We are a central purchasing body for parcel depots, public stores and exhibition halls. Night cleaning staff are hard to find, so we invite designs for an autonomous ride-on floor scrubber.

1. A driver steers a route once. The machine then repeats it alone, and can still be driven by hand.
2. We will call off 400 machines a year. The price aim is €50,000 each, with batteries.
3. It scrubs a path at least 800 mm wide, travels at 5 km/h or more, and picks up loose packing litter in the same pass. Floors are left dry enough to walk on. Daily soil should come off without detergent.
4. It carries at least 170 L of clean water and takes all of it back. Water and driver together are 333 kg.
5. It works four hours on a charge, from our 36 V chargers with 175 A connectors.
6. Without a driver it is at most 2,250 mm long, 1,200 mm wide and 1,650 mm high, for our goods lifts, doors and conveyors.
7. It turns round in a 2.4 m aisle and climbs a 7 % ramp fully laden.
8. Laden with water and driver, it weighs no more than 1,300 kg, the limit of our mezzanine lifts.
9. One operator removes brushes, wiping edges and litter by hand, without tools.
10. It will brush against rack legs. A light knock must not call for a repair.
11. It must satisfy IEC 60335-2-72 and IEC 63327, with an emergency stop in the driver's reach and another for a person behind.
12. The maker builds small industrial vehicles. No single tool may cost more than €60,000, and the fitters have hand tools and one hoist.

## Design

**What the aisle, ramp and lift ask for**

The dry machine is planned at 785 kg. With 333 kg of water and driver it weighs 1,118 kg. On a 7 % ramp, with 2 % rolling resistance, it needs 1,118 × 9.81 × 0.09 = 987 N at the tread.

The 2.4 m aisle decides the wheel layout. A front pair that steers to 45 degrees on a 1,050 mm wheelbase turns about a point 1,050 mm beside the rear axle's middle. Its outer front corner then sweeps a circle of about 3.9 m. A single front wheel that turns past 90 degrees lets the machine spin about the middle of its rear axle. The nose reaches about 1,460 mm from there and the tail about 630 mm, so a turn takes about 2.1 m. I choose one steered, driven front wheel with 93 degrees of lock each way, and two free rear wheels on a track of 854 mm. The price is a three-wheel stance. I estimate that it tips at 15 degrees laden, which needs a test. With the fork at 45 degrees, 6 km/h would pull it sideways with 1.67² × 0.5 / 1.05 = 1.3 m/s², or 0.14 g. Across a 7 % ramp that makes 0.21 g, of the 0.27 g at which it tips. The traction controller must therefore allow 6 km/h only up to 15 degrees of fork, and 4 km/h beyond, which isn't in the model yet. That keeps the pull to about 0.07 g, or 0.14 g across the ramp, and costs some time in bends.

**Where 257 kg of battery can stand**

Four hours at an average of 2.6 kW is 10.4 kWh. Six 6 V, 360 Ah flooded lead-acid batteries hold 36 × 360 = 13.0 kWh, so a shift uses 80 %, if that is their four-hour capacity. If it is a 20-hour rating, about a fifth is lost and a shift empties them, so they must be larger. Lithium would be lighter, but the lift's limit leaves room for lead, and the price aim settles it.

One row of six batteries between seat and tanks would add 295 mm and make the machine about 2,335 mm long, which is too much. Under the tanks, at 380 mm over their posts, they would raise the beacon's top from 1,475 to 1,855 mm, which is too high. They therefore stand under the seat, in a spill tray, with steel plates in front of them and on their right. The tanks fill the space behind the driver, and the solution tank also runs forward along his left.

**Sweeping and scrubbing in one pass**

Two 420 mm disc brushes would cover the 800 mm path, but they push litter aside. With a separate sweeping roller and tray they take 420 + 205 + 110 = 735 mm of length and a third drive. Two counter-rotating cylindrical brushes of 205 mm with the same tray take 205 + 205 + 110 = 520 mm and sweep as they scrub. Litter rises between them, passes through a 35 mm gap over the rear brush and lands in the tray. The brushes are 910 mm long.

Each has a 0.75 kW motor of 4.1 N m and a ribbed belt from 31 to 84 mm pulleys, which gives 11 N m. The controller holds 500 rpm. The head weighs about 72 kg, and two spring struts add at least 60 N each, so a brush carries about 410 N. At a friction of 0.25 it needs 410 × 0.25 × 0.1025 = 10.5 N m. That is 5 % under the rating on a guessed friction, so it must be measured; if it is higher, a larger brush pulley is needed. Heavier pressure goes beyond the rated torque, so it is for short spells.

One motor faces left and the other right. Turning one drive about the middle of the head lets both share every piece.

**Lifting the head and following the floor**

Four ball-jointed links of 250 mm keep the head level. A self-locking 2,200 N actuator pulls a crank at an effective lever of 113 mm, and two arms raise the struts at 83 mm. The struts carry about 680 N, so the actuator needs 680 × 83 / 113 = 500 N. The struts' 50 mm of stroke lets the brushes follow ramps.

**Drive and steering through one bearing**

The wheel motor gives 3.3 N m through 25:1, rated at 81 N m. The ramp asks for 987 × 0.125 = 123 N m, within the 240 N m peak. At 128 rpm the 250 mm tyre runs at 6.0 km/h.

Laden, the front wheel carries about 4.3 kN. If the tyre touches over a circle as wide as its 90 mm, turning it at a standstill takes 0.6 × 4,300 × 0.030 = 77 N m. A 30 N m motor and a 57:13 chain give 131 N m. An absolute sensor reads the fork itself, past any slack in the chain. The motor cable rises through the 42 mm bore of the centring bush and only twists with the steering.

**Drying behind the turn**

A curved squeegee 1,070 mm wide overlaps the brushes by 80 mm on each side and passes the 1,200 mm door. It trails from an upright pivot, swings 6 degrees each way and rides on two castors. Two hand levers clamp it in open slots, so that a hard knock pulls it free. Lifting takes about 260 N of its actuator's 500 N. The suction hose has slack that slides through a notch in the deck as the squeegee drops.

**Large shells on small tooling**

An injection tool for a tank some 850 mm high would far exceed the €60,000 limit. The tanks, lids, nose and bumpers are rotomoulded polyethylene, with 10 mm walls for the tanks and 6 mm for most others. Their size scatters by nearly 1 %, so most of their screws pass slots that point to the middle of each pattern. Threaded inserts sit in blind bosses, and none pierces a wetted wall. Only small pieces, such as covers and the debris basket, are injection-moulded.

The frame is mostly S235 plate, laser-cut and welded, which needs no dedicated tools. Two 8 mm rails carry the deck. If the whole laden weight lay evenly between the axles, the moment would be 10,970 × 1,050 / 8 = 1.44 kN m. At the cable holes, where the rails are 102 mm deep, that gives about 60 MPa. Rear wheel centres are sand-cast iron.

**Bought parts, stops and wiring**

Wheel drive, slewing bearing, actuators, fan, lidars, cameras, computer and controllers are bought. So is the electrolytic module that treats the water in place of detergent. Each stop button has two contacts. One opens the main contactor's coil circuit and the other the enable lead of both controllers, so either cuts the drives and applies the spring brake.

**Building and servicing it**

The coated chassis first gets its wheels, then the scrub head from below, the squeegee, the column, the nose, the tanks and the batteries. The hoist handles the heavy units. In service the side squeegees unhook, the brushes slide out sideways behind plates held by star knobs, and the tray slides out to the left. Thumb screws hold the squeegee blades.

Seat and recovery lid open to 70 degrees, where their hinges catch. A catch alone could give way to a knock and drop them on a hand, so each hinge also has a 4 mm bolt. Pushed in by hand before anyone reaches under, it enters the open leaf by 11 mm and holds its weight without the catch. I estimate that the open seat pulls back with 12 N m and the lid with 3 N m. Even on one bolt, 8 mm from the hinge pin, the seat's 12 N m make 1,500 N, or about 120 MPa of shear in the bolt and 1,500 / (11 × 4) = 34 MPa of pressure in the leaf's hole. A knock isn't in that sum: the 40 N m that beat a seat catch would load one bolt to 400 MPa, too much for plain steel. It needs a thicker bolt, further from the pin, before release. The seat's bolts lie in front of the shroud, clear of the battery posts.

**Check against the brief**

- Learning and repeating a route: sensors and computer are provided; to be tested.
- Price: not costed. Lead-acid batteries, rotomoulding and shared brush drives serve it.
- Path: met, 910 mm. Speed: met, 6.0 km/h, but not in bends beyond 15 degrees of fork, where 4 km/h is the limit; the buyer must still say whether that will do.
- Litter pick-up, drying and cleaning without detergent: to be tested. The tray holds 12 L, but its sill is low, so much of that must heap.
- Water: met, 190 L, with 221 L of recovery before the full switch trips.
- Payload of 333 kg: the rails carry it at about 60 MPa of S235's 235 MPa, without shocks and weld fatigue, which must be worked out; the seat's polyethylene base is to be tested.
- Four hours: not shown until the four-hour capacity is known, and to be tested. Brushes, fan, pump and module at rated current take 65 A of the 72 A average and leave little for traction. Rolling on the level at 5 km/h needs 219 N × 1.39 m/s / 36 V = 8.5 A before losses, which is more than is left. But at 500 rpm a brush's 10.5 N m takes 550 W / 36 V = 15 A before losses, not 22 A, which leaves about 20 A for traction, electronics and all losses. If trials show that this is too little, the scrub controller must run brushes and fan slower, which costs some scrubbing and suction.
- Chargers: met, 36 V and a 175 A plug.
- Size: met, about 2,040 × 1,070 × 1,475 mm. Turn: met, about 2.1 m.
- Ramp: not shown. The 123 N m exceed the rated 81 N m, so the motor's time at that load must be checked against the ramps' length. Uphill the front wheel keeps about 3,900 N, so it needs a grip of 987 / 3,900 = 0.25, to be tested on wet floors; a slip calls for another tread.
- Laden mass: met, 1,118 kg.
- Removal by hand: met.
- Knocks: guards, rollers and the break-away squeegee are provided; to be tested.
- Standards: to be tested. Both stops are provided.
- Tool limit: not costed. Rotomoulding the large shells serves it.

Some weak spots stay open. The smooth tank walls are soft: I estimate 18 mm of bulge when the solution tank is full, and 29 mm drawn in when a blocked hose loads the recovery tank, whose fan gasket then leaks. They need ribs, and the recovery tank a vacuum relief valve. The fan's filter hangs only about 40 mm above the full level, without a baffle, which must be added. The front filler serves the lower half of the tank only; the opening under the lid fills the rest.

The speeds in bends rest on my estimate of 15 degrees. The tipping test must confirm or lower them, and nobody may drive the machine before that.

design.py (build123d, millimetres) builds the pieces and their assembly, and ends with product, the parts list, where each made piece names the folder of its shop programs. Its other words: bodies: what moves as one, the first standing still; joins: how the copies of a body hold; joints: a tree, each at 0 in the pose drawn; stops: copies that meet at the end of a range; loops: pins that close a linkage; couples: gears, screws, belts and cables; rolls: how it runs on the floor; cables: drawn only; order: each copy with the way it comes from, and how far; show: about six seconds of the product at work; along: threaded on before the wire is fixed; carries: the load of its use; yearly: how many are made in a year; spec: the ratings, loads, sizes and flows of such a product; drives: what moves each axis; tools: tool points with their payload. Part 1 of 6:

FILE: design.py
"""The origin lies on the floor under the steering axis; the nose points to -y, and +x is the driver's left.
Mouldings and weldments are drawn in these machine coordinates, turned and standard parts about their own axis."""

import math
from contextlib import contextmanager, suppress
from functools import cache

from build123d import *


# ---------------------------------------------------------------- drawing helpers
SIDE = Plane.YZ  # sketch in (y, z), depth along x
FRONT = Plane.XZ  # sketch in (x, z), depth along -y
HOME = Location()
UP, DOWN, LEFT, RIGHT, FORE, AFT = (0, 0, 1), (0, 0, -1), (1, 0, 0), (-1, 0, 0), (0, -1, 0), (0, 1, 0)
BOTH = (1, -1)  # the driver's left, then his right


def at(point, way=UP, x=None):
    """A place whose z axis points along way."""
    return Location(Plane(point, x_dir=x, z_dir=way))


def polar(radius, degrees, centre=(0, 0)):
    return centre[0] + radius * math.cos(math.radians(degrees)), centre[1] + radius * math.sin(math.radians(degrees))


def mirrored(half):
    """A symmetric outline from the corners of its +x half, listed anticlockwise."""
    return [*half, *((-u, *rest) for u, *rest in reversed(half) if u)]


def rect(u0, u1, v0, v1, radius=0):
    return [(u0, v0, radius), (u1, v0, radius), (u1, v1, radius), (u0, v1, radius)]


def contour(corners, inset=0):
    """A closed wire through corners (u, v, radius), with each side moved inward by inset (one number, or one a side)."""
    count = len(corners)
    points = [Vector(*c[:2]) for c in corners]
    hand = math.copysign(1, sum(points[k - 1].cross(points[k]).Z for k in range(count)))
    insets = inset if isinstance(inset, list) else [inset] * count
    ways = [(points[(k + 1) % count] - points[k]).normalized() for k in range(count)]
    turns = []
    for k, corner in enumerate(corners):
        into, out, before, after = ways[k - 1], ways[k], insets[k - 1], insets[k]
        sine = into.cross(out).Z
        tip = points[k] + (out * before - into * after) * (hand / sine)
        radius = corner[2] if len(corner) > 2 else 0
        radius = radius and max(radius - math.copysign(1, sine * hand) * (before + after) / 2, 0)
        half = math.atan2(abs(sine), into.dot(out)) / 2
        reach = radius * math.tan(half)
        turns.append((tip - into * reach, tip + (out - into).normalized() * radius * (1 / math.cos(half) - 1), tip + out * reach, radius))
    edges = []
    for (start, middle, end, radius), following in zip(turns, turns[1:] + turns[:1]):
        if radius:
            edges.append(Edge.make_three_point_arc(start, middle, end))
        if (following[0] - end).length > 1e-6:
            edges.append(Edge.make_line(end, following[0]))
    return Wire(edges)


def prism(plane, corners, start, end, inset=0):
    """The outline on plane, extruded from start to end along its normal."""
    return Solid.extrude(plane.offset(start) * Face(contour(corners, inset)), plane.z_dir * (end - start))


def block(x0, x1, y0, y1, z0, z1):
    return Solid.make_box(abs(x1 - x0), abs(y1 - y0), abs(z1 - z0), Plane((min(x0, x1), min(y0, y1), min(z0, z1))))


def rod(point, way, diameter, length, start=0):
    return Solid.make_cylinder(diameter / 2, length - start, Plane(point, z_dir=way).offset(start))


def lofted(sections, inset=0):
    """A smooth solid through sections (plane, corners), its skin moved inward by inset, square to itself."""
    nets = [[plane.from_local_coords(c[:2]) for c in corners] for plane, corners in sections]
    wires = []
    for k, (plane, corners) in enumerate(sections):
        before, here, after = nets[max(k - 1, 0)], nets[k], nets[min(k + 1, len(nets) - 1)]
        insets = []
        for i in range(len(corners)):
            j = (i + 1) % len(corners)
            side = here[j] - here[i]
            steps = [b[i] + b[j] - a[i] - a[j] for a, b in ((before, here), (here, after)) if a is not b]
            normal = side.cross(sum((s / s.length**2 for s in steps), Vector())).normalized()
            insets.append(inset / abs(normal.dot(side.cross(plane.z_dir).normalized())))
        wires.append(plane * contour(corners, insets))
    return Solid.make_loft(wires, ruled=len(wires) == 2)


def sharp_edges(shape, only=lambda middle: True, sharper=20):
    """The edges at which the skin turns by more than the given angle."""
    faces = {}
    for face in shape.faces():
        for edge in face.edges():
            faces.setdefault(edge, []).append(face)
    return [e for e, f in faces.items() if len(f) == 2 and only(e @ 0.5) and f[0].normal_at(e @ 0.5).get_angle(f[1].normal_at(e @ 0.5)) > sharper]


def soften(shape, radius, only=lambda middle: True, sharper=20):
    """Rounds the sharp edges."""
    solids = shape.solids()
    shape = solids.sort_by(SortBy.VOLUME)[-1] if len(solids) > 1 else solids[0]
    sharp = sharp_edges(shape, only, sharper)
    for ease in (0, 0.2, -0.2, 0.4, -0.4):  # a blend that ends on a seam closes with a slightly different radius
        with suppress(ValueError):
            return shape.fillet(radius - ease, sharp).solid()
    raise ValueError(f"no room for a radius of {radius}")


def sideways(place):
    """The same place on the other side of the machine."""
    plane = Plane(place)
    flip = lambda v: (-v.X, v.Y, v.Z)
    return at(flip(plane.origin), flip(plane.z_dir), -Vector(flip(plane.x_dir)))


def pair(*places):
    return [*places, *map(sideways, places)]


def spots(plane, *points, rise=0):
    """Places at points (u, v) of a plane, or of a place's own XY plane."""
    return [(plane.location if isinstance(plane, Plane) else plane) * Pos(u, v, rise) for u, v in points]


def ring(place, diameter, count, first=0):
    return spots(place, *(polar(diameter / 2, first + 360 * k / count) for k in range(count)))


def raised(places, rise):
    return [place * Pos(0, 0, rise) for place in places]


def upright(point, way):
    """A place that looks along way, with its y axis up."""
    return at(point, way, Vector(UP).cross(Vector(way)))


def across(x, point, side=1):
    """A place at x and (y, z), looking out to that side."""
    return upright((x * side, *point), (side, 0, 0))


def behind(place, depth=0):
    """The place on the far side of a plate, looking back."""
    return place * Pos(0, 0, -depth) * Rot(0, 180, 0)


def meeting(place, plane):
    """How far along the z axis of place the plane lies."""
    return (plane.origin - place.position).dot(plane.z_dir) / Plane(place).z_dir.dot(plane.z_dir)


def lever(start, end, start_r, end_r):
    """The corners of a bar with round ends about two points."""
    a, b = Vector(*start), Vector(*end)
    heading = math.degrees(math.atan2((b - a).Y, (b - a).X))
    spread = math.degrees(math.acos((start_r - end_r) / (b - a).length))
    tip = [(*polar(end_r / math.cos(math.radians(spread / 2)), heading + hand * spread / 2, end), end_r) for hand in (-1, 1)]
    heel = (180 - spread) / 2
    return tip + [(*polar(start_r / math.cos(math.radians(heel)), heading + 180 + hand * heel, start), start_r) for hand in (-1, 1)]


def gauge(line, thickness, radius):
    """The section of a bent strip: line is its right-hand face, and radius lies inside each bend that names none."""
    points = [Vector(*p[:2]) for p in line]
    ways = [(b - a).normalized() for a, b in zip(points, points[1:])]
    near, far = [], []
    for corner, point, into, out in zip(line, points, ways[:1] + ways, ways + ways[-1:]):
        mitre = Vector(UP).cross(into + out) * (thickness / (1 + into.dot(out)))
        turn = into.cross(out).Z
        inner = (corner[2] if len(corner) > 2 else radius) * (abs(turn) > 1e-6)
        near.append((point.X, point.Y, inner and inner + thickness * (turn > 0)))
        far.append(((point + mitre).X, (point + mitre).Y, inner and inner + thickness * (turn < 0)))
    return near + far[::-1]


# The features below work on the part that is being built.
def pad(plane, corners, depth, mode=Mode.ADD, both=False):
    extrude(plane * Face(contour(corners)), depth, dir=plane.z_dir, both=both, mode=mode)


def window(plane, corners, reach=30):
    pad(plane.offset(-reach), corners, 2 * reach, Mode.SUBTRACT)


def drill(places, diameter, reach=20):
    with Locations(*places):
        Cylinder(diameter / 2, 2 * reach, mode=Mode.SUBTRACT)


def slot(place, width, play, reach=20):
    window(Plane(place), rect(-(width + play) / 2, (width + play) / 2, -width / 2, width / 2, width / 2), reach)


def slots(places, width, reach=20, among=None):
    """For the screws of a polyethylene moulding, whose size scatters by nearly 1 %: each slot points to the middle of the pattern."""
    pattern = among or places
    middle = sum((place.position for place in pattern), Vector()) / len(pattern)
    for place in places:
        x, y, _ = Plane(place).to_local_coords(middle)
        slot(place * Rot(0, 0, round(math.degrees(math.atan2(y, x)))), width, math.ceil(1 + 0.016 * math.hypot(x, y)), reach)


def turned(profile, place=HOME, mode=Mode.ADD):
    """Revolves corners (radius, z) about the z axis of place."""
    revolve(place * (Plane.XZ * Face(contour(profile))), Axis(place), mode=mode)


def boss(point, way, diameter, length, mode=Mode.ADD):
    add(rod(point, way, diameter, length), mode=mode)


def slab(x0, x1, y0, y1, z0, z1, radius=0, mode=Mode.ADD):
    """A box with its upright edges rounded."""
    pad(Plane.XY.offset(z0), rect(x0, x1, y0, y1, radius), z1 - z0, mode)


def break_edges(piece, thickness, size, windows=math.inf):
    """The rim of a sheet piece that a hand meets is brushed on both faces after cutting; with a size of 0 it stays as cut.

    Openings that measure more than windows all round are broken too.
    """
    if size:
        holes = {edge for face in piece.faces() for wire in face.inner_wires() if wire.length < windows for edge in wire.edges()}
        chamfer([edge for edge in sharp_edges(piece.part) if edge not in holes and abs(edge.length - thickness) > 0.01], size)


def key_size(shaft):
    """DIN 6885: the key's width, and how far from the axis its seat and its keyway end."""
    width = 6 if shaft > 17 else 5
    return width, shaft / 2 - width * 0.6, shaft / 2 + width / 2 - 0.2


def keyway(bore, z0, z1):
    width, _, roof = key_size(bore)
    slab(0, roof, -width / 2, width / 2, z0, z1, mode=Mode.SUBTRACT)


def key_seat(shaft, z, length):
    width, floor, _ = key_size(shaft)
    pad(SIDE.offset(floor), rect(-width / 2, width / 2, z - length / 2, z + length / 2, width / 2), width, Mode.SUBTRACT)

# ---------------------------------------------------------------- main sizes
WHEELBASE, TRACK = 1050, 854
DECK_TOP, DECK_T = 440, 8
DECK_UNDER = DECK_TOP - DECK_T
EDGE_BREAK = 0.3  # on the cut rims of the long sheet pieces that a hand meets

# ---------------------------------------------------------------- sizes of the mouldings
WALL, TANK_WALL, THIN_WALL, MOULD_WALL = 6, 10, 5, 2.5
EDGE_R, WELL_R = 11, 1.5 * MOULD_WALL
BELT_LINE = ((-330, 501), (900, DECK_TOP))  # (y, z): where teal meets grey; level behind the second point
BELT_PLANE = Plane((0, *BELT_LINE[1]), x_dir=LEFT, z_dir=Vector(LEFT).cross(Vector(0, *BELT_LINE[0]) - Vector(0, *BELT_LINE[1])))
SEAM = 3
# height, front, crease x and y, flank x and y
NOSE_ROWS = [(400, -405, 178, -387, 284, -318), (600, -405, 172, -388, 283, -318), (800, -392, 163, -375, 277, -307), (1000, -350, 152, -335, 258, -279), (1240, -240, 141, -226, 229, -192)]
NOSE_BACK = [(-500, 350, 0), (-150, 350, 0), (-150, 740, 150), (35, 1270, 0), (-500, 1270, 0)]
NOSE_CHIN = [(128, 421, 30), (178, 500, 22), (340, 500, 0), (340, 1300, 0)]
SHOULDER = Plane((0, -250, 0), x_dir=(1, 0, 0), z_dir=(0, *polar(1, 173)))  # the seam under the wings falls 7 degrees to the rear
SHOULDER_LINE = [(340, 200, 0), (340, 951, 0), (152, 1181, 20)]
NOSE_TOP = 1185  # a level land under the wings, on which the nose stands to be routed
BEZEL_PLANE = Plane((0, -333, 944), x_dir=(1, 0, 0), z_dir=(0, *polar(1, 157)))  # floor of the sensor recess
BEZEL_HALF, BEZEL_R = 110, 62
BADGE = Plane((0, -376, 811), x_dir=(1, 0, 0), z_dir=(0, *polar(1, 173)))
BADGE_SIZE = (84, 37)
SPOT = Plane((0, -390, 522), x_dir=(1, 0, 0), z_dir=FORE)
SPOT_SIZE, SPOT_LEDS = (72, 50), ((-25, 0), (25, 0))
SPOT_LENSES = [Pos(u, v, 12) * Rot(15, 0, 0) for u, v in SPOT_LEDS]  # aimed at the floor 2 m ahead
WING_SWEEP = Plane((150, 0, 0), x_dir=(-0.115, 1, 0), z_dir=(1, 0.115, 0))
WING_SIDE = [(-268, 1000, 0), (10, 1000, 0), (10, 1214, 18), (-196, 1269, 18), (-243, 1200, 40)]
WING_FRONT = [(114, 1185, 20), (154, 1185, 16), (252, 1066, 22), (446, 1136, 30), (446, 1340, 0), (114, 1340, 0)]
WING_RIB, WING_RIB_RISE = rect(117, 153, 1188, 1340), (-60, -170, 3, 4, 4)  # beside the brow; it stands out of each side of the wing by so much
# height, front, crease x and y, flank y
BUMPER_ROWS = [(225, -386, 178, -368, -306), (340, -402, 180, -385, -322), (515, -403, 180, -385, -320)]
BUMPER_BACK, BUMPER_HALF = -255, 290
BUMPER_FRONT = [(78, 264, 14), (92, 242, 14), (268, 242, 30), (BUMPER_HALF, 285, 30), (BUMPER_HALF, 496, 14), (181, 496, 18), (130, 417, 34)]
CHIN, CHIN_SIZE = Plane((0, -379, 258), x_dir=LEFT, z_dir=(0, *polar(1, 188))), (112, 46)  # the scoop over the lidar
HEADLIGHT_X, HEADLIGHT_Z = 238, 441
SKIRT_PLAN = [(230, -360, 0), (420, -245, 190), (478, 60, 1200), (478, 1422, 240), (190, 1468, 500)]
SKIRT_T, ARCH_TOP = 50, 322
# the swept groove: distance along the side from its start, depth, lower and upper edge of its floor
SWEEP_ROWS = [(88, -4, 420, 456), (125, 7, 414, 460), (175, 9, 413, 459), (235, 9, 413, 457), (310, 9, 413, 455), (400, 8, 416, 450), (500, 6, 424, 446), (620, 3, 432, 444), (760, -3, 436, 444)]
SKIRT_UNDER = [(-400, 281, 0), (-236, 281, 22), (-216, 362, 24), (-80, 362, 18), (-70, 285, 16), (440, 305, 20), (500, 393, 30), (700, 393, 30), (790, 270, 20), (905, 270, 16), (965, ARCH_TOP, 120)]
TAIL_UNDER = [(1140, ARCH_TOP, 120), (1228, 222, 16), (1320, 222, 30), (1392, 300, 30), (1550, 300, 0)]
FENDER_PLAN = {1: [(288, -318, 14), (404, -252, 170), (444, -90, 300), (445, -13, 14), (288, -13, 14)], -1: [(288, -314, 14), (392, -258, 130), (416, -140, 14), (288, -140, 14)]}
FENDER_INSIDE = {1: [(310, -13, 16), (310, -160, 70), (288, -215, 40)], -1: [(288, -140, 16)]}
FENDER_TOP = {1: (748, 790), -1: (728, 738)}
TANK_FRONT, TANK_SEAM = 862, 155
TANK_ROWS = [(420, 464, 1452), (720, 478, 1470), (1000, 470, 1455), (1320, 430, 1395)]  # height, half width, rear
TANK_TOP, TANK_FALL, TANK_KNEE = 1294, 5, 930  # the top falls to the rear behind the knee
HOSE_GROOVES, GROOVE_HALF, GROOVE_DEEP = (0, -150), 42, 82
BEAD_DEEP, BEAD_FLOOR, BEAD_MOUTH = 30, 30, 56  # grooves that stiffen the tanks' flat inner walls
RECOVERY_BEADS, SEAM_BEADS, ARM_BEADS, ARM_BEAD_TOP = (570, 710, 850, 1070), (1010, 1160, 1310), (400, 550, 700), 790
ARCH = [(-10, 300, 0), (1000, 300, 0), (1000, 1270, 0), (560, 1178, 1100), (130, 935, 500), (-10, 785, 60)]
ARCH_INSIDE = 310
SHROUD = (-468, 306, 290, 858, 848)  # right, left, front, rear, top
SHROUD_FOOT, SHROUD_LEAN, SHROUD_TAPER = (420, 880), 10, 6  # its right wall leans in between two heights, and tapers to the front
LID_CROWN, LID_CROWN_Y, LID_CROWN_R = 1396, 960, (2300, 1300)
LID_GAP, SEAL_H = 8, 11  # the hollow seals are squeezed by 3
TAB = (230, 355)  # the hinge tab of the solution lid, in x

# ---------------------------------------------------------------- chassis: all, but for the roller arms and guard posts
CLEAR = {3: 3.4, 4: 4.5, 5: 5.5, 6: 6.6, 8: 9, 10: 11, 12: 13.5}
INSERT_D, INSERT_L, INSERT_THREAD = {6: 10, 8: 12}, 18, 16.5
INSERT_BOSSES = {"Solution tank": (0.4, 0.7), "Recovery tank": (0.4, 0.7), "Recovery lid": (0, 0), "Front bumper": (0, 0)}  # the melt swells a boss, and fills the corner at its foot
INSERT_BOSS = (0, 0.7)  # in the other mouldings
PLATE_T, LUG_T, TAPPED_T = 6, 8, 10
SLEEVE_D = {6: 8, 8: 11}  # the steel sleeves that take a screw's load where it passes plastic, foam or rubber
SLEEVE_HOLE, GASKET_HOLE, GASKET_STOP_D = 8.2, 7.5, 12
GASKET_T, GASKET_GAP = 3, 2  # foam, free and squeezed
SHAFT_Y = -202  # the steering shaft; the chain of 70 pitches is 1.4 longer than its way round
RAIL_X, RAIL_T = 156, 8
RAIL_OUT = RAIL_X + RAIL_T
DECK_FRONT = BUMPER_BACK
HATCH_D, HATCH_T = 210, 3
HATCH_SCREWS = ring(Pos(0, 0, DECK_TOP), HATCH_D + 26, 3, 90)
AXLE = (WHEELBASE, 150)
AXLE_TUBE = (55, 7.5, 368)  # diameter, wall, half length
AXLE_PLATE_X = 348
RAIL = [(DECK_FRONT + PLATE_T, DECK_UNDER), (DECK_FRONT + PLATE_T, 298), (60, 298, 20), (92, 228, 15), (138, 228, 15), (185, 325, 30), (950, 335, 40), (1000, 108, 25), (1098, 108, 15), (1098, 300, 30), (1340, 400, 10), (1340, DECK_UNDER)]
AXLE_PLATE = [(960, DECK_UNDER), (1008, 108, 25), (1092, 108, 25), (1140, DECK_UNDER)]
OUTRIGGER_Y, OUTRIGGER = (150, 880), [(RAIL_OUT, DECK_UNDER), (RAIL_OUT, 345), (395, 405, 8), (395, DECK_UNDER)]
FRONT_TIE = mirrored([(60, 205, 10), (90, 280, 20), (262, 290, 15), (262, DECK_UNDER, 0)])
FRONT_BUMPER_BOLTS = pair(*(at((215, BUMPER_BACK, z), AFT) for z in (320, 390)))
LIDAR_SCREWS = pair(at((28, BUMPER_BACK, 232), AFT))
TAB_Z, TAB_HALF = 402, 25
SKIRT_IN = SKIRT_PLAN[2][0] - SKIRT_T
CORNER_WAY = (Vector(*SKIRT_PLAN[2][:2]) - Vector(*SKIRT_PLAN[1][:2])).normalized()
CORNER_TAB = Vector(*SKIRT_PLAN[1][:2], TAB_Z) + CORNER_WAY * 162 + Vector(UP).cross(CORNER_WAY) * SKIRT_T
SIDE_BUMPER_BOLTS = pair(upright(CORNER_TAB, Vector(UP).cross(CORNER_WAY)), *(upright((SKIRT_IN, y, TAB_Z), RIGHT) for y in (300, 860)))
REAR_BUMPER_BOLTS = pair(upright((SKIRT_IN, 1180, TAB_Z), RIGHT), upright((95, SKIRT_PLAN[-1][1] - SKIRT_T, TAB_Z), FORE))
STRAP_T, STRAP_BOLT = 4, upright((-AXLE_PLATE_X, 1096, 330), LEFT)
ROLLER, ROLLER_Z, ROLLER_SIZE = (432, -150), 292, (127, 51)
ROLLER_ARM_Z = ROLLER_Z + ROLLER_SIZE[1] + 3
TANK_CHEEK = rect(-135, 280, DECK_TOP, 565)
FENDER_BOLTS = {1: [at((ARCH_INSIDE, y, 540), RIGHT) for y in (-115, -50)], -1: [at((-340, FENDER_PLAN[-1][-1][1], z), AFT) for z in (540, 640)]}
CHEEK_BOLTS = [at((ARCH_INSIDE, y, 540), RIGHT) for y in (80, 240)]
SOLUTION_BOLTS = [at((x, y, DECK_TOP), DOWN) for x, y in ((230, 980), (290, 1290))]
RECOVERY_BOLTS = [at((x, y, DECK_TOP), DOWN) for x in (-290, 90) for y in (950, 1290)]
NOSE_SEAT = NOSE_CHIN[1][1]
NOSE_BOLTS = pair(at((228, -205, NOSE_SEAT), DOWN))
SHROUD_BOLTS = [at((x, SHROUD[2], 505), FORE) for x in (-370, -70, 230)]
POWER_X = -316
FENCE_TOP, BAY_GUARD = 700, [(POWER_X, 480), (-426, 480), (-426, 780)]  # steel stands round the batteries to 80 above their centre of gravity
GUARD_LUG_X = 324
GUARD_LUG = [(1280, DECK_UNDER), (1280, 300, 20), (1345, 240, 20), (1515, 240, 20), (1497, 350, 15), (1460, 350, 15), (1460, 284, 12), (1362, 284, 12), (1362, DECK_UNDER)]
DECK_HOLES = {"shaft": (0, SHAFT_Y, 34), "harness": (-62, SHAFT_Y, 60), "mains": (62, SHAFT_Y, 60), "power": (-385, 345, 60), "water": (-280, 822, 22), "rear": (18, 822, 48), "outlet": (226, 825, 48)}
GROMMET_WALL, SMALL_SPIGOT, LARGE_SPIGOT, FILL_SPIGOT = 2, 20, 38, 63
RAIL_WAYS, OUTRIGGER_WAY, FRAME_WAY_D = [(-70, 385), (560, 385)], (212, 396), 50  # for cables
POST_WAY, POST_WAY_D, LIDAR_WAY, SMALL_WAY_D = (95, 375), 40, (-100, -160), 20
HARNESS_LOOP, LOOP_PLACES = (5, 55, 34, 8), ((57, 200), (-58, 200), (-58, 450), (-58, 680))  # rod, width, depth, bend radius
STOP_BAR = (100, 16)

# ---------------------------------------------------------------- guards
GUARD_LINE = [(-486, 175), (-472, -65, 60), (-362, -262, 50), (0, -286, 60), (362, -262, 50), (472, -65, 60), (486, 175)]
GUARD_Z, GUARD_T, GUARD_SKIRT = (68, 150), 6, (34, 100, 6)  # skirt: from, to, thickness
GUARD_POST_X, GUARD_POST_Y = 412, (15, 140)
GUARD_BOLTS = pair(*(across(GUARD_POST_X, (y, 252)) for y in (45, 110)))
REAR_GUARD = [(358, 1482, 412), (358, 1562, 120), (150, 1609, 120)]
REAR_GUARD_TUBE = (32, 3, 64)  # diameter, wall, bend radius
HITCH, GUARD_PIVOT = (1478, 330), (1492, 262)

# ---------------------------------------------------------------- wheels and steering
FRONT_TYRE, REAR_TYRE = (250, 90), (300, 102)
RIM_D, STUB_D, WHEEL_BEARING = 250, 35, (35, 72, 17)
HUB_HALF = 43  # to the outer face of each bearing
FORK_TOP, SPROCKET_T = 275, 6
SLEW_Z, SLEW_D = (FORK_TOP + SPROCKET_T, 288, 304, 310), (56, 130, 190)
STEER_PLATE_T = 12
SLEW_BOLTS = ring(Pos(0, 0, SLEW_Z[3]), 164, 6)
FORK_BOLTS = ring(Pos(0, 0, FORK_TOP), 90, 4, 45)
CHAIN_PITCH, CHAIN_ROLLER, TEETH = 12.7, 8.5, (57, 13)  # ISO 606 08B-1
TENSIONER, TENSIONER_SIZE, TENSIONER_SLOT = (75, -144), (40, 20), (4, 26)  # the roller's place and size, and its way outward and inward
TENSIONER_Z = FORK_TOP + (SPROCKET_T - TENSIONER_SIZE[1]) / 2
ANGLE_SENSOR, ANGLE_SENSOR_BORE = Pos(0, 0, SLEW_Z[3] + STEER_PLATE_T), 50  # reads the fork itself, past the chain
ANGLE_SENSOR_HOLES = ((0, 74), (0, -74))
STEER_LOCK = 93
STEER_STOP, STEER_STOP_R = (30, 20), SLEW_D[2] / 2 + 1.5  # length and height of the lug and its two stops
SHAFT_D, JOINT_Z, RAKE = 20, 721, 20
SHAFT_Z, PINION_Z = (235, JOINT_Z - 24), 241
PINION_GROOVE = (19, PINION_Z - 1.3, 1.3)  # DIN 471: the pinion stands on this ring
SHAFT_KEYS = ((262, 36), (628, 36), (684, 20))  # height and length of the keys for pinion, motor and joint
WHEEL_AXIS = at((0, SHAFT_Y, JOINT_Z), (0, *polar(1, 90 - RAKE)), LEFT)
TOP_BEARING, HUB_SEAT = 420, 560  # along the wheel's axis from the joint
WHEEL_D, WHEEL_RISE, WHEEL_SEAT_D = 356, 69, 16
FOOT_BEARING = at((0, SHAFT_Y, SLEW_Z[3] + STEER_PLATE_T), UP, LEFT)
HEAD_BEARING = WHEEL_AXIS * Pos(0, 0, TOP_BEARING)
SMALL_FLANGE, LIFT_FLANGE = (20, 90, 60, 12, 33, 28.2, 113, 12), (31.75, 117, 80, 14, 40, 40.3, 148, 16)  # bore, bolt spacing, width, flange, height, inner ring, length, bolt hole
STEER_MOTOR_Z, STAY_GAP, STAY_SLEEVE = (596, 660), 2, 9  # sleeves pass loosely through the upper plate, so that the bolts clamp the motor to the lower one
STEER_MOTOR_BOLTS = ring(Pos(0, SHAFT_Y, STEER_MOTOR_Z[1]), 104, 4, 45)

# ---------------------------------------------------------------- column and what it carries, but for the sensors and lamps
COLUMN_X = 114
COLUMN_IN = COLUMN_X - PLATE_T
COLUMN_FOOT = DECK_TOP + LUG_T
COLUMN_SIDE = [(-250, COLUMN_FOOT), (-154, COLUMN_FOOT), (-154, 745, 60), (-8, 1165, 20), (-8, 1206, 8), (-192, 1255, 8), (-210, 1170, 10), (-232, 1164, 6), (-286, 1035, 40), (-286, 540, 20), (-250, 505, 20)]
COLUMN_BOLTS = pair(*(at((136, y, DECK_TOP)) for y in (-234, -201, -168)))
WING_BOLTS = pair(*(at((COLUMN_X, y, z), RIGHT) for y, z in ((-172, 1228), (-72, 1204))))
SIDE_WAYS, SIDE_WAY_D = pair(*(across(COLUMN_X, p) for p in ((-215, 505), (-222, 750), (-205, 985)))), 40  # for cables
PLATE_WAYS, PLATE_WAY_D = pair(Pos(78, SHAFT_Y, PLATE_T)), 48
WING_PORTS = pair(at((COLUMN_X, -122, 1216), RIGHT))
BROW = [(-244, 1197), (-198, 1264), (12, 1208), (12, 1170)]
BROW_T = 2
BROW_FACE = Plane((0, *BROW[0]), x_dir=LEFT, z_dir=Vector(LEFT).cross(Vector(0, *BROW[1]) - Vector(0, *BROW[0])))
BROW_TOP = Plane((0, *BROW[1]), x_dir=LEFT, z_dir=Vector(LEFT).cross(Vector(0, *BROW[2]) - Vector(0, *BROW[1])))
BROW_HOLE = WHEEL_AXIS * Pos(0, 0, meeting(WHEEL_AXIS, BROW_TOP))
BROW_SCREWS = spots(BROW_TOP, (-80, 75), (80, 75), rise=-BROW_T)
LIDAR_HOLES = ((-18, 0), (18, 0))
TOP_LIDAR = spots(BROW_FACE, (0, 42))[0]
TOP_LIDAR_SCREWS = spots(behind(TOP_LIDAR, -BROW_T), *LIDAR_HOLES)
PANEL_T = 3
PANEL_SCREWS = spots(BEZEL_PLANE, *((x, v) for x in (-99, 99) for v in (157, 228)), rise=-WALL)
BEZEL_RISE, BEZEL_BOSSES = 24, ((-50, 95), (50, 95))
GATE_FLAT = (10, 1, 2)  # a square flat on the bezel's leaning lower wall, on which the gate is cut off
BEZEL_SCREWS = spots(behind(BEZEL_PLANE.location), *BEZEL_BOSSES)
GRILLE_V, GRILLE_HALF, CAMERA_V = 192, 81, 249
GRILLE_SCREWS = spots(BEZEL_PLANE, *((x, GRILLE_V + v) for x in (-27, 27) for v in (-36, 36)), rise=PANEL_T)
DEPTH_CAMERA, DEPTH_HOLES = spots(BEZEL_PLANE, (0, GRILLE_V + 4), rise=-4)[0] * Rot(35, 0, 0), ((-12, -25), (12, -25))  # it looks 12 degrees down
DEPTH_SCREWS = spots(behind(DEPTH_CAMERA), *DEPTH_HOLES)
BOARD_PLATE_Y, BOARD_SIZE, BOARD_T, BOARD_RISE = -280, (130, 100), 1.6, 10
BOARD = at((0, BOARD_PLATE_Y + BOARD_RISE, 850), AFT, RIGHT)
BOARD_HOLES = [(u * (BOARD_SIZE[0] / 2 - 5), v * (BOARD_SIZE[1] / 2 - 5)) for u in BOTH for v in BOTH]
PLUGS = {  # the middle of each latching socket on the board
    "Trunk": (43, -39), "Supply": (21, -39), "Right headlight": (7, -39), "Left headlight": (-7, -39), "Blue spot": (-20, -39), "Computer": (-34, -39), "Traction controller": (-48, -39),
    "Scrub controller": (-48, 39), "Left signal": (-30, 39), "Left display": (-10, 39), "Right display": (10, 39), "Right signal": (30, 39),
    "Contactor": (55, -29), "Drive pedal": (55, -18), "Brake pedal": (55, -7), "Stop button": (55, 5), "Rear stop button": (55, 18), "Direction switch": (55, 29),
}
UNIT_SIZE = (110, 170)  # the foot of each controller
UNITS = {"Traction controller": across(COLUMN_X, (-222, 640)), "Scrub controller": across(COLUMN_X, (-222, 860)), "Converter": across(COLUMN_X, (-222, 640), -1), "Computer": across(COLUMN_X, (-222, 860), -1)}
UNIT_HOLES = [(u * 42, u * 77) for u in BOTH]
UNIT_SCREWS = [p for place in UNITS.values() for p in spots(place, *UNIT_HOLES)]
COVER_T = 2
COVER_LOW = Plane((0, NOSE_BACK[2][0], 0), x_dir=RIGHT, z_dir=AFT)
COVER_HIGH = Plane((0, *NOSE_BACK[2][:2]), x_dir=RIGHT, z_dir=Vector(RIGHT).cross(Vector(0, *NOSE_BACK[3][:2]) - Vector(0, *NOSE_BACK[2][:2])))
COVER_SCREWS = spots(COVER_LOW, (-217, 560), (217, 560)) + spots(COVER_HIGH, *((u * 217, v) for u in BOTH for v in (70, 250)))
HEADLIGHTS = pair(at((HEADLIGHT_X, BUMPER_BACK - WALL, HEADLIGHT_Z), FORE, LEFT))
HEADLIGHT_BOLTS = pair(at((HEADLIGHT_X, BUMPER_BACK - WALL, HEADLIGHT_Z + 19), AFT))
BADGE_PEGS = ((-50, 0), (50, 0))
CHIN_SCREWS = spots(CHIN, (-74, 25), (74, 25))


def wing_face(first, second, along, depth):
    """The plane of the left wing between two corners of its side view."""
    a, b = (WING_SWEEP.from_local_coords((*WING_SIDE[k][:2], depth)) for k in (first, second))
    return Plane(a + (b - a) * along, x_dir=WING_SWEEP.z_dir, z_dir=WING_SWEEP.z_dir.cross(b - a))


DASH = {1: wing_face(3, 2, 0.5, 118)}
DASH[-1] = Plane(sideways(DASH[1].location))
DASH_HALF, DASH_T = (128, 78), 3
DASH_HOLES = [(u * 116, v * 66) for u in BOTH for v in BOTH]
CONTROLS = {"Stop button": (-52, 8, 22.3), "Key switch": (8, -22, 22.3), "Direction switch": (8, 28, 20.2)}  # place and panel hole
DISPLAYS = {1: (0, (190, 104), [(u * 99, v * 46) for u in BOTH for v in BOTH]), -1: (66, (60, 96), [(0, 53), (0, -53)])}  # touchscreen and keypad: place, cut-out, screws
SIGNALS = pair(wing_face(4, 3, 0.36, 222).location)
WING_TIP = WING_FRONT[3][0]
TIP_COVER = [(-140, 1160, 10), (20, 1140, 10), (20, 1204, 10), (-150, 1242, 10)]
TIP_SCREWS = pair(across(WING_TIP, (-100, 1193)), across(WING_TIP, (-6, 1177)))
TIP_CAMERAS = pair(across(WING_TIP, (-50, 1185)))
TIP_RISE = 22
BELT_ENDS = [upright(p.position, Plane(p).z_dir) for p in (sideways(wing_face(2, 1, 0.12, 262).location), at((-402, TANK_FRONT, 990), FORE))]
PEDAL_HOLES = ((-22, 38), (22, 38))
PEDALS = [at((x, 70, DECK_TOP), UP, LEFT) for x in (-310, -180)]  # the drive pedal on the driver's right, the brake to its left
PEDAL_SCREWS = [p for place in PEDALS for p in spots(place, *PEDAL_HOLES)]
PEDAL_RAKE, PEDAL_PIVOT = 32, 18

# ---------------------------------------------------------------- scrub head; the front brush's drive is the rear one's, turned about the middle
HEAD_Y, BRUSH_D, BRUSH_HALF, BRUSH_OFFSET = 560, 205, 455, 105  # under the machine
HALF_TURN = Pos(0, HEAD_Y, 0) * Rot(0, 0, 180) * Pos(0, -HEAD_Y, 0)
DRIVEN, IDLER, MOTOR = (HEAD_Y + BRUSH_OFFSET, BRUSH_D / 2), (HEAD_Y - BRUSH_OFFSET, BRUSH_D / 2), (HEAD_Y, 268)
HEAD_IN, HOUSING_T, HOUSING_TOP, THROW_TOP = 458, 3, 215, 243  # the hood rises over the rear brush, and leaves the litter a way of 35
HEAD_OUT = HEAD_IN + PLATE_T
HOUSING = [(772, 219), (735, THROW_TOP), (614, THROW_TOP), (582, HOUSING_TOP), (405, HOUSING_TOP), (343, 150), (343, 90)]
HEAD_HUMP = [(617, 328, 15), (498, 328, 15)]  # carries the motor
HEAD_SIDES = {  # the left plate ends short, and the debris tray slides out behind it; the right one closes the tray's way
    1: [(762, 45, 8), (762, 234, 12), (738, 249, 20), (657, 249, 15), *HEAD_HUMP, (493, 226, 15), (400, 226, 40), (320, 210, 12), (320, 45, 8)],
    -1: [(800, 45, 8), (800, 150, 15), (760, 210, 15), (667, 228, 15), *HEAD_HUMP, (497, 249, 15), (382, 249, 20), (340, 216, 20), (238, 208, 15), (238, 45, 8)],
}
DRIVE, IDLE, MOTOR_AXIS = across(HEAD_IN, DRIVEN), across(HEAD_OUT, IDLER), across(HEAD_IN, MOTOR)  # on each, z points outward
BRUSH_BEARING, BRUSH_SHAFT_D, BRUSH_BORE, CORE_D = (15.875, 35, 11), 15.875, 15.9, 110
BEARING_Z = (-49.4, -9.6)  # the inner faces of the two bearings, from the side plate
PLUG_Z, PLUG_D, PLUG_FLATS = (-82, BEARING_Z[0]), 100, 84
PULLEY_D, PULLEY_Z, RIBS, RIB_PITCH = (84, 31), (11, 31), 7, 2.34  # ISO 9982 PJ
PULLEY_SEAT, MOTOR_SHOULDER = PULLEY_Z[1] - 6, 5
MOTOR_SHAFT_D, MOTOR_D = 14, 100
BRUSH_KEYS = ((-66, 16), (14, 16))  # place and length
HOUSING_SCREWS, MOTOR_SCREWS = ring(DRIVE, 66, 3, 90), ring(MOTOR_AXIS, 78, 4, 45)
BELT_COVER_R, BELT_COVER_H, BELT_COVER_T = 50, 30, 3
BELT_COVER_SCREWS = [across(HEAD_OUT, p) for p in ((514, 311), (603, 311), (687, 192), (727, 66))]
IDLER_KNOBS = [across(HEAD_OUT, p) for p in ((336, 146), (585, 64))]
IDLER_PLATE = [(349, 48, 6), (605, 48, 10), (601, 80, 10), (569, 104, 10), (549, 165, 40), (505, 219, 50), (392, 219, 50), (352, 165, 10), (321, 163, 12), (321, 128, 12), (349, 108, 20)]
SIDE_BLADE_X, SIDE_BLADE_Z, SIDE_BLADE_T = 499, 66, 4
SIDE_BLADE_LINE = [(0, 250), (0, 858), (-24, 882)]
SIDE_POSTS, SIDE_POST_Z, SIDE_SCREWS = (337, 745), 188, (275, 515, 755)
POST_NECK, SIDE_FLOAT, SIDE_GATE = 14, (0, 50), 32  # each side squeegee rides on the floor by its weight, in upright slots
SPRAY = (16, 1.5, (335, 112))  # diameter, wall, place
SPRAY_INLET = at((-150, SPRAY[2][0] - SPRAY[0] / 2, SPRAY[2][1]), FORE, LEFT)
TRAY_HALF, TRAY_Y, TRAY_Z, TRAY_CHAMFER = 456, (775, 885), (62, 208), 14
TRAY_FOOT = (TRAY_Y[0] + TRAY_CHAMFER, TRAY_Y[1] - TRAY_CHAMFER)
RUNNER_T, RUNNER_RISE, HANGER_X = 3, 11, 320
RUNNER = [(TRAY_FOOT[1] + 0.5 + RUNNER_RISE, TRAY_Z[0] + RUNNER_RISE), (TRAY_FOOT[1] + 0.5, TRAY_Z[0]), (TRAY_FOOT[0] - 0.5, TRAY_Z[0]), (TRAY_FOOT[0] - 0.5 - RUNNER_RISE, TRAY_Z[0] + RUNNER_RISE)]
TRAY_CATCH = (10, 60, 6)  # the tray is lifted over it to come out
TRAY_KNOB = across(TRAY_HALF, (sum(TRAY_Y) / 2, 165))
TRAY_DRAINS = [at((x, TRAY_FOOT[1] - 18, TRAY_Z[0]), DOWN) for x in (-270, -90, 90, 270)]
LIP_SCREWS = [at((x, TRAY_Y[0], 94), FORE, LEFT) for x in (-400, -200, 0, 200, 400)]
SCREEN_T, SCREEN_Z = 0.8, (84, 120)
SCREEN_SCREWS = [at((x, TRAY_Y[1], 100), AFT, LEFT) for x in (-290, 0, 290)]

# ---------------------------------------------------------------- head lift
LINK_ROOTS, LINK_SPAN = ((200, 360), (115, 265)), (240, -70)
LINK_TIPS = [(y + LINK_SPAN[0], z + LINK_SPAN[1]) for y, z in LINK_ROOTS]
LINK_L, BOSS_L, BALL_W, EYE_REACH = math.hypot(*LINK_SPAN), 14, 14, 43
LINK_X = RAIL_OUT + BOSS_L + BALL_W / 2
HEAD_LUG_X = LINK_X + BALL_W / 2 + BOSS_L
LIFT_SHAFT, LIFT_ANCHOR = (290, 385), (640, 392)
LIFT_RANGE = (-55, 72)  # the actuator's 127: the brushes touch at 0 and lift by 48; below 0 it loads the struts by up to 41, less the brushes' wear of 22
HORN_Y, HORN_X = 469, RAIL_OUT + 1.5  # two horns beside the rails take sideways knocks
CRANK_PIN, ARM_PIN, DROP_PIN = polar(120, -90, LIFT_SHAFT), polar(84, -22, LIFT_SHAFT), (318, 150)
STRUT_STROKE, FORK_WIDE = 50, 20  # the head hangs on two spring struts, and follows the floor on them
ARM_X, CRANK_X, PIN_D, PIN_HOLE = 84, 14, 10, 10.2
LIFT_BEARINGS = pair(at((RAIL_X, *LIFT_SHAFT), RIGHT, AFT))

# ---------------------------------------------------------------- squeegee
REAR_ARC, FRONT_ARC = ((0, 640), 812, 39.2), ((0, 520), 900, 34.6)  # centre, radius of the channel's face, half angle
SQUEEGEE_TOP, STRIP_T, BAND_T = 91, 6, 1.5
REAR_BLADE_T, FRONT_BLADE_T, BLADE_SCREW_Z = 4.5, 4, 62
BLADE_ANGLES = (-0.93, -0.47, 0, 0.47, 0.93)  # of the half angle
CARRIER_Z = SQUEEGEE_TOP + TAPPED_T
SPOUT = (0, 1436, 38)
LEVERS, TIP_ROLLERS, CASTORS = pair(at((130, 1426, CARRIER_Z))), pair(at((497, 1276, CARRIER_Z))), pair(at((215, 1308, CARRIER_Z)))
CASTOR_D, CASTOR_TRAIL, CASTOR_H, CASTOR_STEM = 63, 26, 85, 30  # two nuts set each castor up to 11 higher, which gives the blades their curl
POST_Y, SWING_Y, SWING, SWING_Z = 1086, 1125, 6, (170, 360)
CHEEK_X = 16
CHEEK_FRONT = SWING_Y - (SWING_Y - POST_Y - (CHEEK_X + PLATE_T) * math.sin(math.radians(SWING))) / math.cos(math.radians(SWING))  # meets the post at full swing
TRAIL_ROOTS, TRAIL_SPAN, TRAIL_T = ((1170, 252), (1170, 192)), (175, -48), 4
TRAIL_TIPS = [(y + TRAIL_SPAN[0], z + TRAIL_SPAN[1]) for y, z in TRAIL_ROOTS]
HOIST_TOP, HOIST_PIN, HOIST_FLOAT = (1325, 402), (1385, 174), 56
HOIST_RANGE = (-33, 52)  # at full stroke, with the blades curled by 5, the pin lies in the middle of its slot, and the squeegee floats 28 each way

# ---------------------------------------------------------------- tanks, lids, seat and supply
TOP = Plane((0, TANK_KNEE, TANK_TOP), x_dir=LEFT, z_dir=(0, *polar(1, 90 - TANK_FALL)))
WASH_OUT, DEMISTER = (-380, -180, 50, 300), (-125, 105, 28, 358)  # openings in the tank's top
FULL_Z = 1160  # the switch trips 4 L short of the tank's 225 L; the 26 L above those are the demister chamber, which has no wall of its own
DEMISTER_DEEP, DEMISTER_U, FAN_D = 70, (DEMISTER[0] + DEMISTER[1]) / 2, 145
FAN_PLATE_TOP = GASKET_GAP + PLATE_T
FAN_WAY = spots(TOP, (DEMISTER_U, 112))[0]
FAN = FAN_WAY * Pos(0, 0, FAN_PLATE_TOP + GASKET_GAP)
FAN_FLANGE, FAN_HOLES = 182, ring(HOME, 166, 3, 90)
FAN_SCREWS = [FAN * hole for hole in FAN_HOLES]
FAN_HORN = at((48, 96, 22), AFT)  # the fan's wet air leaves here, by a cuff and a tube, at the back of the lid
EXHAUST_TUBE = (38, 35, 210)  # outside, bore, length
EXHAUST = TOP.location * at((DEMISTER_U + FAN_HORN.position.X, 268, FAN_PLATE_TOP + EXHAUST_TUBE[0] / 2), AFT)
EXHAUST_NOTCH = 26
FAN_H, COOLING_SEAL = 74, (86, 60, 25)  # outside, bore, length of the foam ring that parts the motor's fresh cooling air from the warm; the lid squeezes it by a quarter
FAN_CAP = FAN * Pos(0, 0, FAN_H)
FAN_PLATE_PITCH = 100  # of the screws that hold the tank's rim up to the gasket against the vacuum
FAN_PLATE_SCREWS = spots(TOP, *((u, v) for u in (DEMISTER[0] - 14, DEMISTER[1] + 14) for v in range(DEMISTER[2] + 15, DEMISTER[3], FAN_PLATE_PITCH)))
DEMISTER_SCREWS = spots(TOP, *((u, v) for u in (DEMISTER[0] + 30, DEMISTER[1] - 30) for v in (56, 172)))
FILTER, FILTER_SIZE = TOP.location * at((DEMISTER_U, 263.5, -DEMISTER_DEEP), DOWN, LEFT), (193, 155, 51)
LEDGE = 18
BASKET_BORE = 44
BASKET = spots(TOP, ((WASH_OUT[0] + WASH_OUT[1]) / 2, WASH_OUT[3]), rise=-LEDGE)[0]
HINGE_RISE, HINGE_T, HINGE_HOLES = 5, 4, ((-36, -74), (28,))  # holes of the fixed and of the moving leaf
LID_HINGES = [at((x, TANK_FRONT, TANK_TOP + LID_GAP / 2), FORE, LEFT) for x in (-329, 64)]
LID_PORT = at((-170, TANK_FRONT, 1332), FORE)
SEAT_HINGES = [at((x, SHROUD[2], SHROUD[4] + HINGE_T / 2), FORE, LEFT) for x in (-280, 235)]  # hinges and pads stand on the shroud's upright walls
SHROUD_PORTS, SHROUD_PORT_D = [at((x, 830, SHROUD[4])) for x in (-345, -290, -170)], 26
DOOR_ALONG = Vector(SHROUD_TAPER, SHROUD[2] - SHROUD[3], 0)
DOOR = Plane((SHROUD[0], SHROUD[3], SHROUD_FOOT[0]), x_dir=DOOR_ALONG, z_dir=DOOR_ALONG.cross(Vector(SHROUD_LEAN, 0, SHROUD_FOOT[1] - SHROUD_FOOT[0])))  # the way to the cartridge, fuses and battery plug
DOOR_WAY, DOOR_T, DOOR_SCREWS = (28, 515, 110, 375), 1.5, spots(DOOR, *((u, v) for u in (110, 435) for v in (90, 393)))
SEAT_PLATE_T = 4
SEAT_Z = SHROUD[4] + HINGE_T + SEAT_PLATE_T
SEAT_BOLTS = [at((x, y, SEAT_Z), DOWN) for x in (-130, 130) for y in (480, 720)]
SEAT_PADS = [at((x, 836, SEAT_Z - SEAT_PLATE_T), DOWN) for x in (-125, -10, 105, 220)]
TAB_PIN, TAB_BORE, FILL_LID_OPEN = (879, 1315), 8, 112
TAB_SCREWS = [at((x, 897, TANK_TOP)) for x in (TAB[0] + 22, TAB[1] - 22)]
FILL, FILL_D = spots(TOP, (290, 190))[0], 150
TANK_VENT = spots(TOP, (230, 50))[0]  # lets air in under the lid as the pump draws
FILL_SLOPE = Plane((0, *ARCH[5][:2]), x_dir=LEFT, z_dir=Vector(LEFT).cross(Vector(0, *ARCH[4][:2]) - Vector(0, *ARCH[5][:2])))

FRONT_FILL, LATCH = spots(FILL_SLOPE, (383, 78))[0], Pos(0, 52)
FILL_LATCH = FRONT_FILL * LATCH
POD_TOP, POD = 1432, [(-78, 985, 40), (78, 985, 40), (88, 1262, 45), (-88, 1262, 45)]
POD_FITTINGS = {"Beacon": (0, 1052, 30.2), "Stop button": (41, 1180, 22.3), "Start button": (-40, 1170, 22.3)}
POD_WAY_D, BEACON_LEAD, POD_LEADS_Z = 10, 88, 1350  # the pod's leads drop into the lid by close holes, the beacon's behind the cooling seal
POD_WAYS = {name: (x, y + BEACON_LEAD * (name == "Beacon")) for name, (x, y, _) in POD_FITTINGS.items()}
POD_SCREWS, POD_SEAT = pair(at((56, 1108, 1386))), 4  # from the inserts to the screws' heads; the lid's crown takes about 1 of it
CELL, CELL_GAP, BAY = (175, 295, 360), 1, (289, 316)  # a battery's size; the pack's left front corner
BATTERY_TRAY_T, BATTERY_TRAY_FLOOR = 3, 2.6  # as formed from 4 mm sheet
CELL_Z = DECK_TOP + BATTERY_TRAY_FLOOR
CELLS = [Pos(BAY[0] - CELL[1] / 2 - k * (CELL[1] + CELL_GAP), BAY[1] + CELL[0] / 2, CELL_Z) * Rot(0, 0, 90) for k in range(2)]
CELLS += [Pos(BAY[0] - CELL[0] / 2 - k * (CELL[0] + CELL_GAP), BAY[1] + CELL[0] + CELL_GAP + CELL[1] / 2, CELL_Z) * Rot(0, 0, 180 * (k % 2)) for k in (3, 2, 1, 0)]
POSTS = ((55, 118), (-55, -118))  # plus and minus
POWER = {name: across(-POWER_X + PLATE_T, place, -1) for name, place in {"Control fuse": (370, 500), "Contactor": (370, 560), "Scrub fuse": (370, 625), "Main fuse": (370, 680), "Battery plug": (370, 765)}.items()}
FOOT_HOLES = ((-42, 0), (42, 0))  # of the small electric and water units
BUSBARS = [across(-POWER_X + PLATE_T, (y, 640), -1) for y in (436, 466)]
BUS_STUDS, BUS_RISE = ((0, -60), (0, 60)), 25
WATER = {"Solution valve": Pos(125, 822, DECK_TOP), "Solution pump": Pos(-90, 822, DECK_TOP), "Junction box": Pos(-212, 822, DECK_TOP), "Cartridge": Pos(-372, 822, DECK_TOP)}
WATER["Strainer"] = at((380, 715, DECK_UNDER), DOWN, AFT)
MODULE = at((-315, TANK_FRONT, 1020), FORE, LEFT)
MODULE_HOLES = ((0, -112), (0, 112))
MODULE_SCREWS = spots(MODULE, *MODULE_HOLES)
OUTLET, LOW_LEVEL, HIGH_LEVEL = (upright((x, TANK_FRONT, z), FORE) for x, z in ((235, 475), (235, 515), (-210, FULL_Z)))
ALARM = upright((100, POST_Y, 270), AFT)
DRAIN_CAP = at((HOSE_GROOVES[1], 1343.6, 1190), (0, *polar(1, 11.4)), LEFT)
SUCTION_PORT = at((HOSE_GROOVES[0], 1343.6, 1190), (0, *polar(1, 11.4)), LEFT)
DRAIN_PORT = at((HOSE_GROOVES[1], 1375.8, 475), (0, *polar(1, -5.5)), LEFT)
SOLUTION_DRAIN, SOLUTION_CAP = (at((215, y, z), (lean_x, 1, lean_z), (1, -lean_x, 0)) for y, z, lean_x, lean_z in ((1451.8, 475, 0.15, -0.1), (1418.9, 1190, 0.16, 0.2)))
DRAIN_SPIGOT_L = 42


# ---------------------------------------------------------------- skins: each is a moulding's outside, moved inward by w
def belt_line(y):
    (y0, z0), (y1, z1) = BELT_LINE
    return z0 + (z1 - z0) * (min(y, y1) - y0) / (y1 - y0)


def tank_top(y):
    return TANK_TOP - max(y - TANK_KNEE, 0) * math.tan(math.radians(TANK_FALL))


def on_crown(x, y):
    """The upright place on top of the lids."""
    across, along = LID_CROWN_R
    return at((x, y, round(LID_CROWN - x**2 / (2 * across) - (y - LID_CROWN_Y) ** 2 / (2 * along))))


def inside(w, x0=-900, x1=900, y0=-900, y1=1900, z0=0, z1=1600):
    return block(x0 + w, x1 - w, y0 + w, y1 - w, z0 + w, z1 - w)


def handed(shape, side):
    return shape if side > 0 else shape.mirror(SIDE)


def dish(plane, size, w):
    """An oval dent with sloping sides, whose floor lies on plane."""
    a, b = (s + w * 0.29 for s in size)
    return Solid.make_loft([Wire.make_ellipse(a + grow, b + grow, plane.offset(rise - w)) for rise, grow in ((0, 0), (27, 42))], ruled=True)


@cache
def nose_skin(w=0):
    rows = [(Plane.XY.offset(z), mirrored([(0, front, 900), (x, y, 60), (flank, edge, 26), (flank, 80, 0)])) for z, front, x, y, flank, edge in NOSE_ROWS]
    skin = soften(lofted(rows, w) & prism(SIDE, NOSE_BACK, -400, 400, w), 20 - w, lambda p: 410 < p.Z < 1230)
    grown = [(rise, 6 + rise / 2) for rise in (-w, 90)]
    recess = lofted([(BEZEL_PLANE.offset(rise), rect(-BEZEL_HALF - g, BEZEL_HALF + g, -g, 450, BEZEL_R + g)) for rise, g in grown], -w)
    skin = soften(skin - soften(recess, 6 + w, lambda p: BEZEL_PLANE.to_local_coords(p).Z < 1), 14 - w, lambda p: 410 < p.Z < 1230)
    skin = skin & prism(FRONT, mirrored(NOSE_CHIN), -100, 500, w) & prism(SHOULDER, mirrored(SHOULDER_LINE), -600, 300, w) & inside(w, z1=NOSE_TOP)
    return (soften(skin, EDGE_R - w) - [dish(BADGE, BADGE_SIZE, w), dish(SPOT, SPOT_SIZE, w)]).solid()


@cache
def wing_skin(w=0):
    wing = soften(prism(WING_SWEEP, WING_SIDE, -150, 450, w) & prism(SHOULDER, WING_FRONT, -600, 400, w), EDGE_R - w)
    rib = prism(WING_SWEEP, WING_SIDE, -150, 450, [w - rise for rise in WING_RIB_RISE]) & prism(SHOULDER, WING_RIB, -600, 400, w)
    return (wing + soften(rib, 9 - w)).solid()


@cache
def front_bumper_skin(w=0):
    rows = [(Plane.XY.offset(z), mirrored([(0, front, 900), (x, y, 60), (320, flank + (flank - y) * 0.3, 0), (320, BUMPER_BACK, 0)])) for z, front, x, y, flank in BUMPER_ROWS]
    return (soften(lofted(rows, w) & prism(FRONT, mirrored(BUMPER_FRONT), 200, 500, w), EDGE_R - w) - dish(CHIN, CHIN_SIZE, w)).solid()


def skirt(w):
    """The grey band round the machine."""
    return prism(Plane.XY, mirrored(SKIRT_PLAN), 150, 560, w) - prism(Plane.XY, mirrored(SKIRT_PLAN), 100, 600, SKIRT_T - w)


@cache
def side_bumper_skin(w=0):
    end = WHEELBASE - 2
    profile = [*SKIRT_UNDER, (end, ARCH_TOP, 16), (end, DECK_TOP - SEAM, 16), (900, DECK_TOP - SEAM, 400), (-400, belt_line(-400) - SEAM, 0)]
    band = soften(skirt(w) & inside(w, x0=BUMPER_HALF + SEAM), 15 - w, lambda p: p.Y < 0 and 200 < p.Z < 500)
    band = soften(band & prism(SIDE, profile, 200, 600, w), EDGE_R - w)
    path, sections = contour(mirrored(SKIRT_PLAN)), []
    for along, deep, low, high in SWEEP_ROWS:
        point, ahead = (f(along, position_mode=PositionMode.LENGTH) for f in (path.position_at, path.tangent_at))
        sections.append((Plane(point, x_dir=ahead.cross(Vector(UP)), z_dir=-ahead), [(-deep, low), (20 - deep, low - 32), (20 - deep, high + 32), (-deep, high)]))
    return (band - lofted(sections, -w)).solid()


@cache
def rear_bumper_skin(w=0):
    start = WHEELBASE + 2
    profile = [(start, ARCH_TOP, 16), *TAIL_UNDER, (1550, DECK_TOP - SEAM, 0), (start, DECK_TOP - SEAM, 16)]
    return soften(skirt(w) & prism(SIDE, profile, -600, 600, w), EDGE_R - w)


@cache
def fender_skin(side, w=0):
    plan, (front, rear) = FENDER_PLAN[side], FENDER_TOP[side]
    y0, y1 = plan[0][1], plan[-1][1]
    outer = [(x - 120 * (k in (0, len(plan) - 1)), y + (-60 if k == 0 else 60 * (k >= len(plan) - 2)), r * (0 < k < len(plan) - 2)) for k, (x, y, r) in enumerate(plan)]
    rows = [(Plane.XY.offset(z), [(x - lean, y + lean, r) for x, y, r in outer]) for z, lean in ((460, 0), (630, 3), (820, 17))]
    top = [(-500, 300, 0), (200, 300, 0), *((y, front + (rear - front) * (y - y0) / (y1 - y0), 0) for y in (200, -500))]
    skin = soften(lofted(rows, w) & prism(SIDE, top, 100, 600, w), 36 - w, lambda p: p.Z > 690 and p.X > 175 and p.Y < y1 + 55)
    skin = soften(skin & prism(Plane.XY, [(plan[0][0], -500, 0), (600, -500, 0), (600, y1, 0), *FENDER_INSIDE[side]], 400, 900, w), 13 - w, lambda p: p.Z > 470)
    return soften(skin & prism(SIDE, [(-500, belt_line(-500), 0), (200, belt_line(200), 0), (200, 900, 0), (-500, 900, 0)], 100, 600, w), EDGE_R - w)


def tank_profile(w):
    (y0, z0), (y1, z1) = BELT_LINE
    return prism(SIDE, [(y0, z0, 0), (y1 + 20, z1, 200), (1600, z1, 0), (1600, tank_top(1600), 0), (TANK_KNEE, TANK_TOP, 600), (y0, TANK_TOP, 0)], -600, 600, w)


def bead(plane, floor, w):
    """A stiffening groove along plane; floor is the line of its floor, closed outside the tank."""
    flank, mouth = (BEAD_MOUTH - BEAD_FLOOR) / 2 / BEAD_DEEP, BEAD_DEEP + 14
    half = lambda rise: BEAD_FLOOR / 2 + rise * flank + w * math.hypot(1, flank)
    wires = [plane.offset(hand * half(rise)) * contour(floor, rise) for hand, rise in ((-1, mouth), (-1, -w), (1, -w), (1, mouth))]
    return soften(Solid.make_loft(wires, ruled=True), 6 + w, lambda p: abs(abs(plane.to_local_coords(p).Z) - half(-w)) < 0.01)


def filled(radius, w):
    """A tank's tight edge radius, w further in: the melt fills the inside corner a little."""
    return radius - 0.9 * w


@cache
def recovery_tank_skin(w=0):
    rows = []
    for z, half, rear in TANK_ROWS:
        grooves = [(x + GROOVE_HALF * hand + 5 * hand * (not deep), rear - GROOVE_DEEP * deep, 18) for x in HOSE_GROOVES for hand, deep in ((1, 0), (1, 1), (-1, 1), (-1, 0))]
        plan = [(-half, TANK_FRONT, 36), (TANK_SEAM - 2, TANK_FRONT, 18), (TANK_SEAM - 2, rear, 18), *grooves[:-1], (grooves[-1][0], rear, 18), (-half, rear - 45, 225)]
        rows.append((Plane.XY.offset(z), plan))
    side, front = TANK_SEAM - 2 - BEAD_DEEP, TANK_FRONT + BEAD_DEEP
    floor = [(-578, front - 190, 55), (-388, front, 55), (side, front, 14), (side, 1370, 55), (side + 190, 1560, 55), (side + 190, front - 190, 55)]
    tank = soften(lofted(rows, w) & tank_profile(w), filled(12, w))
    return soften(tank - [bead(Plane.XY.offset(z), floor, w) for z in RECOVERY_BEADS], filled(12, w))


@cache
def solution_tank_skin(w=0):
    rows = [(Plane.XY.offset(z), [(TANK_SEAM + 2, -120, 0), (half - 32, -120, 0), (half, 380, 3000), (half, rear - 45, 225), (TANK_SEAM + 2, rear + 3, 18)]) for z, half, rear in TANK_ROWS]
    arch = prism(SIDE, ARCH, ARCH_INSIDE + w, 700, w)
    arch = soften(arch, 42 - w, lambda p: p.X < 400 and p.Z > 400 and p.Y < 990)
    cockpit = soften(block(0, 600, -300, TANK_FRONT + w, 350, 1400) - arch, 14 + w, lambda p: p.Y > 800 and 100 < p.X < 590 and 360 < p.Z < 1390)
    skin = soften(lofted(rows, w) - cockpit, 32 - w, lambda p: 430 < p.Z < 1310)
    seam, arm = TANK_SEAM + 2 + BEAD_DEEP, ARCH_INSIDE + BEAD_DEEP
    beads = [bead(FRONT.offset(-y), rect(0, seam, 300, 1450, 55), w) for y in SEAM_BEADS]
    beads += [bead(FRONT.offset(-y), [(arm, 300, 55), (arm, ARM_BEAD_TOP, 55), (arm - 190, ARM_BEAD_TOP + 190, 55), (arm - 190, 300, 55)], w) for y in ARM_BEADS]
    skin = soften(skin - beads, filled(14, w), lambda p: 430 < p.Z < 1310)
    return soften(skin & tank_profile(w), filled(13, w))


def shroud_underside(rise=0):
    heel = SHROUD[3] - 79  # it ends in a level land, which stands on three bars of the deck
    return [(200, belt_line(200) + rise, 0), (heel, belt_line(heel) + rise, 200), (900, belt_line(heel) + rise, 0)]
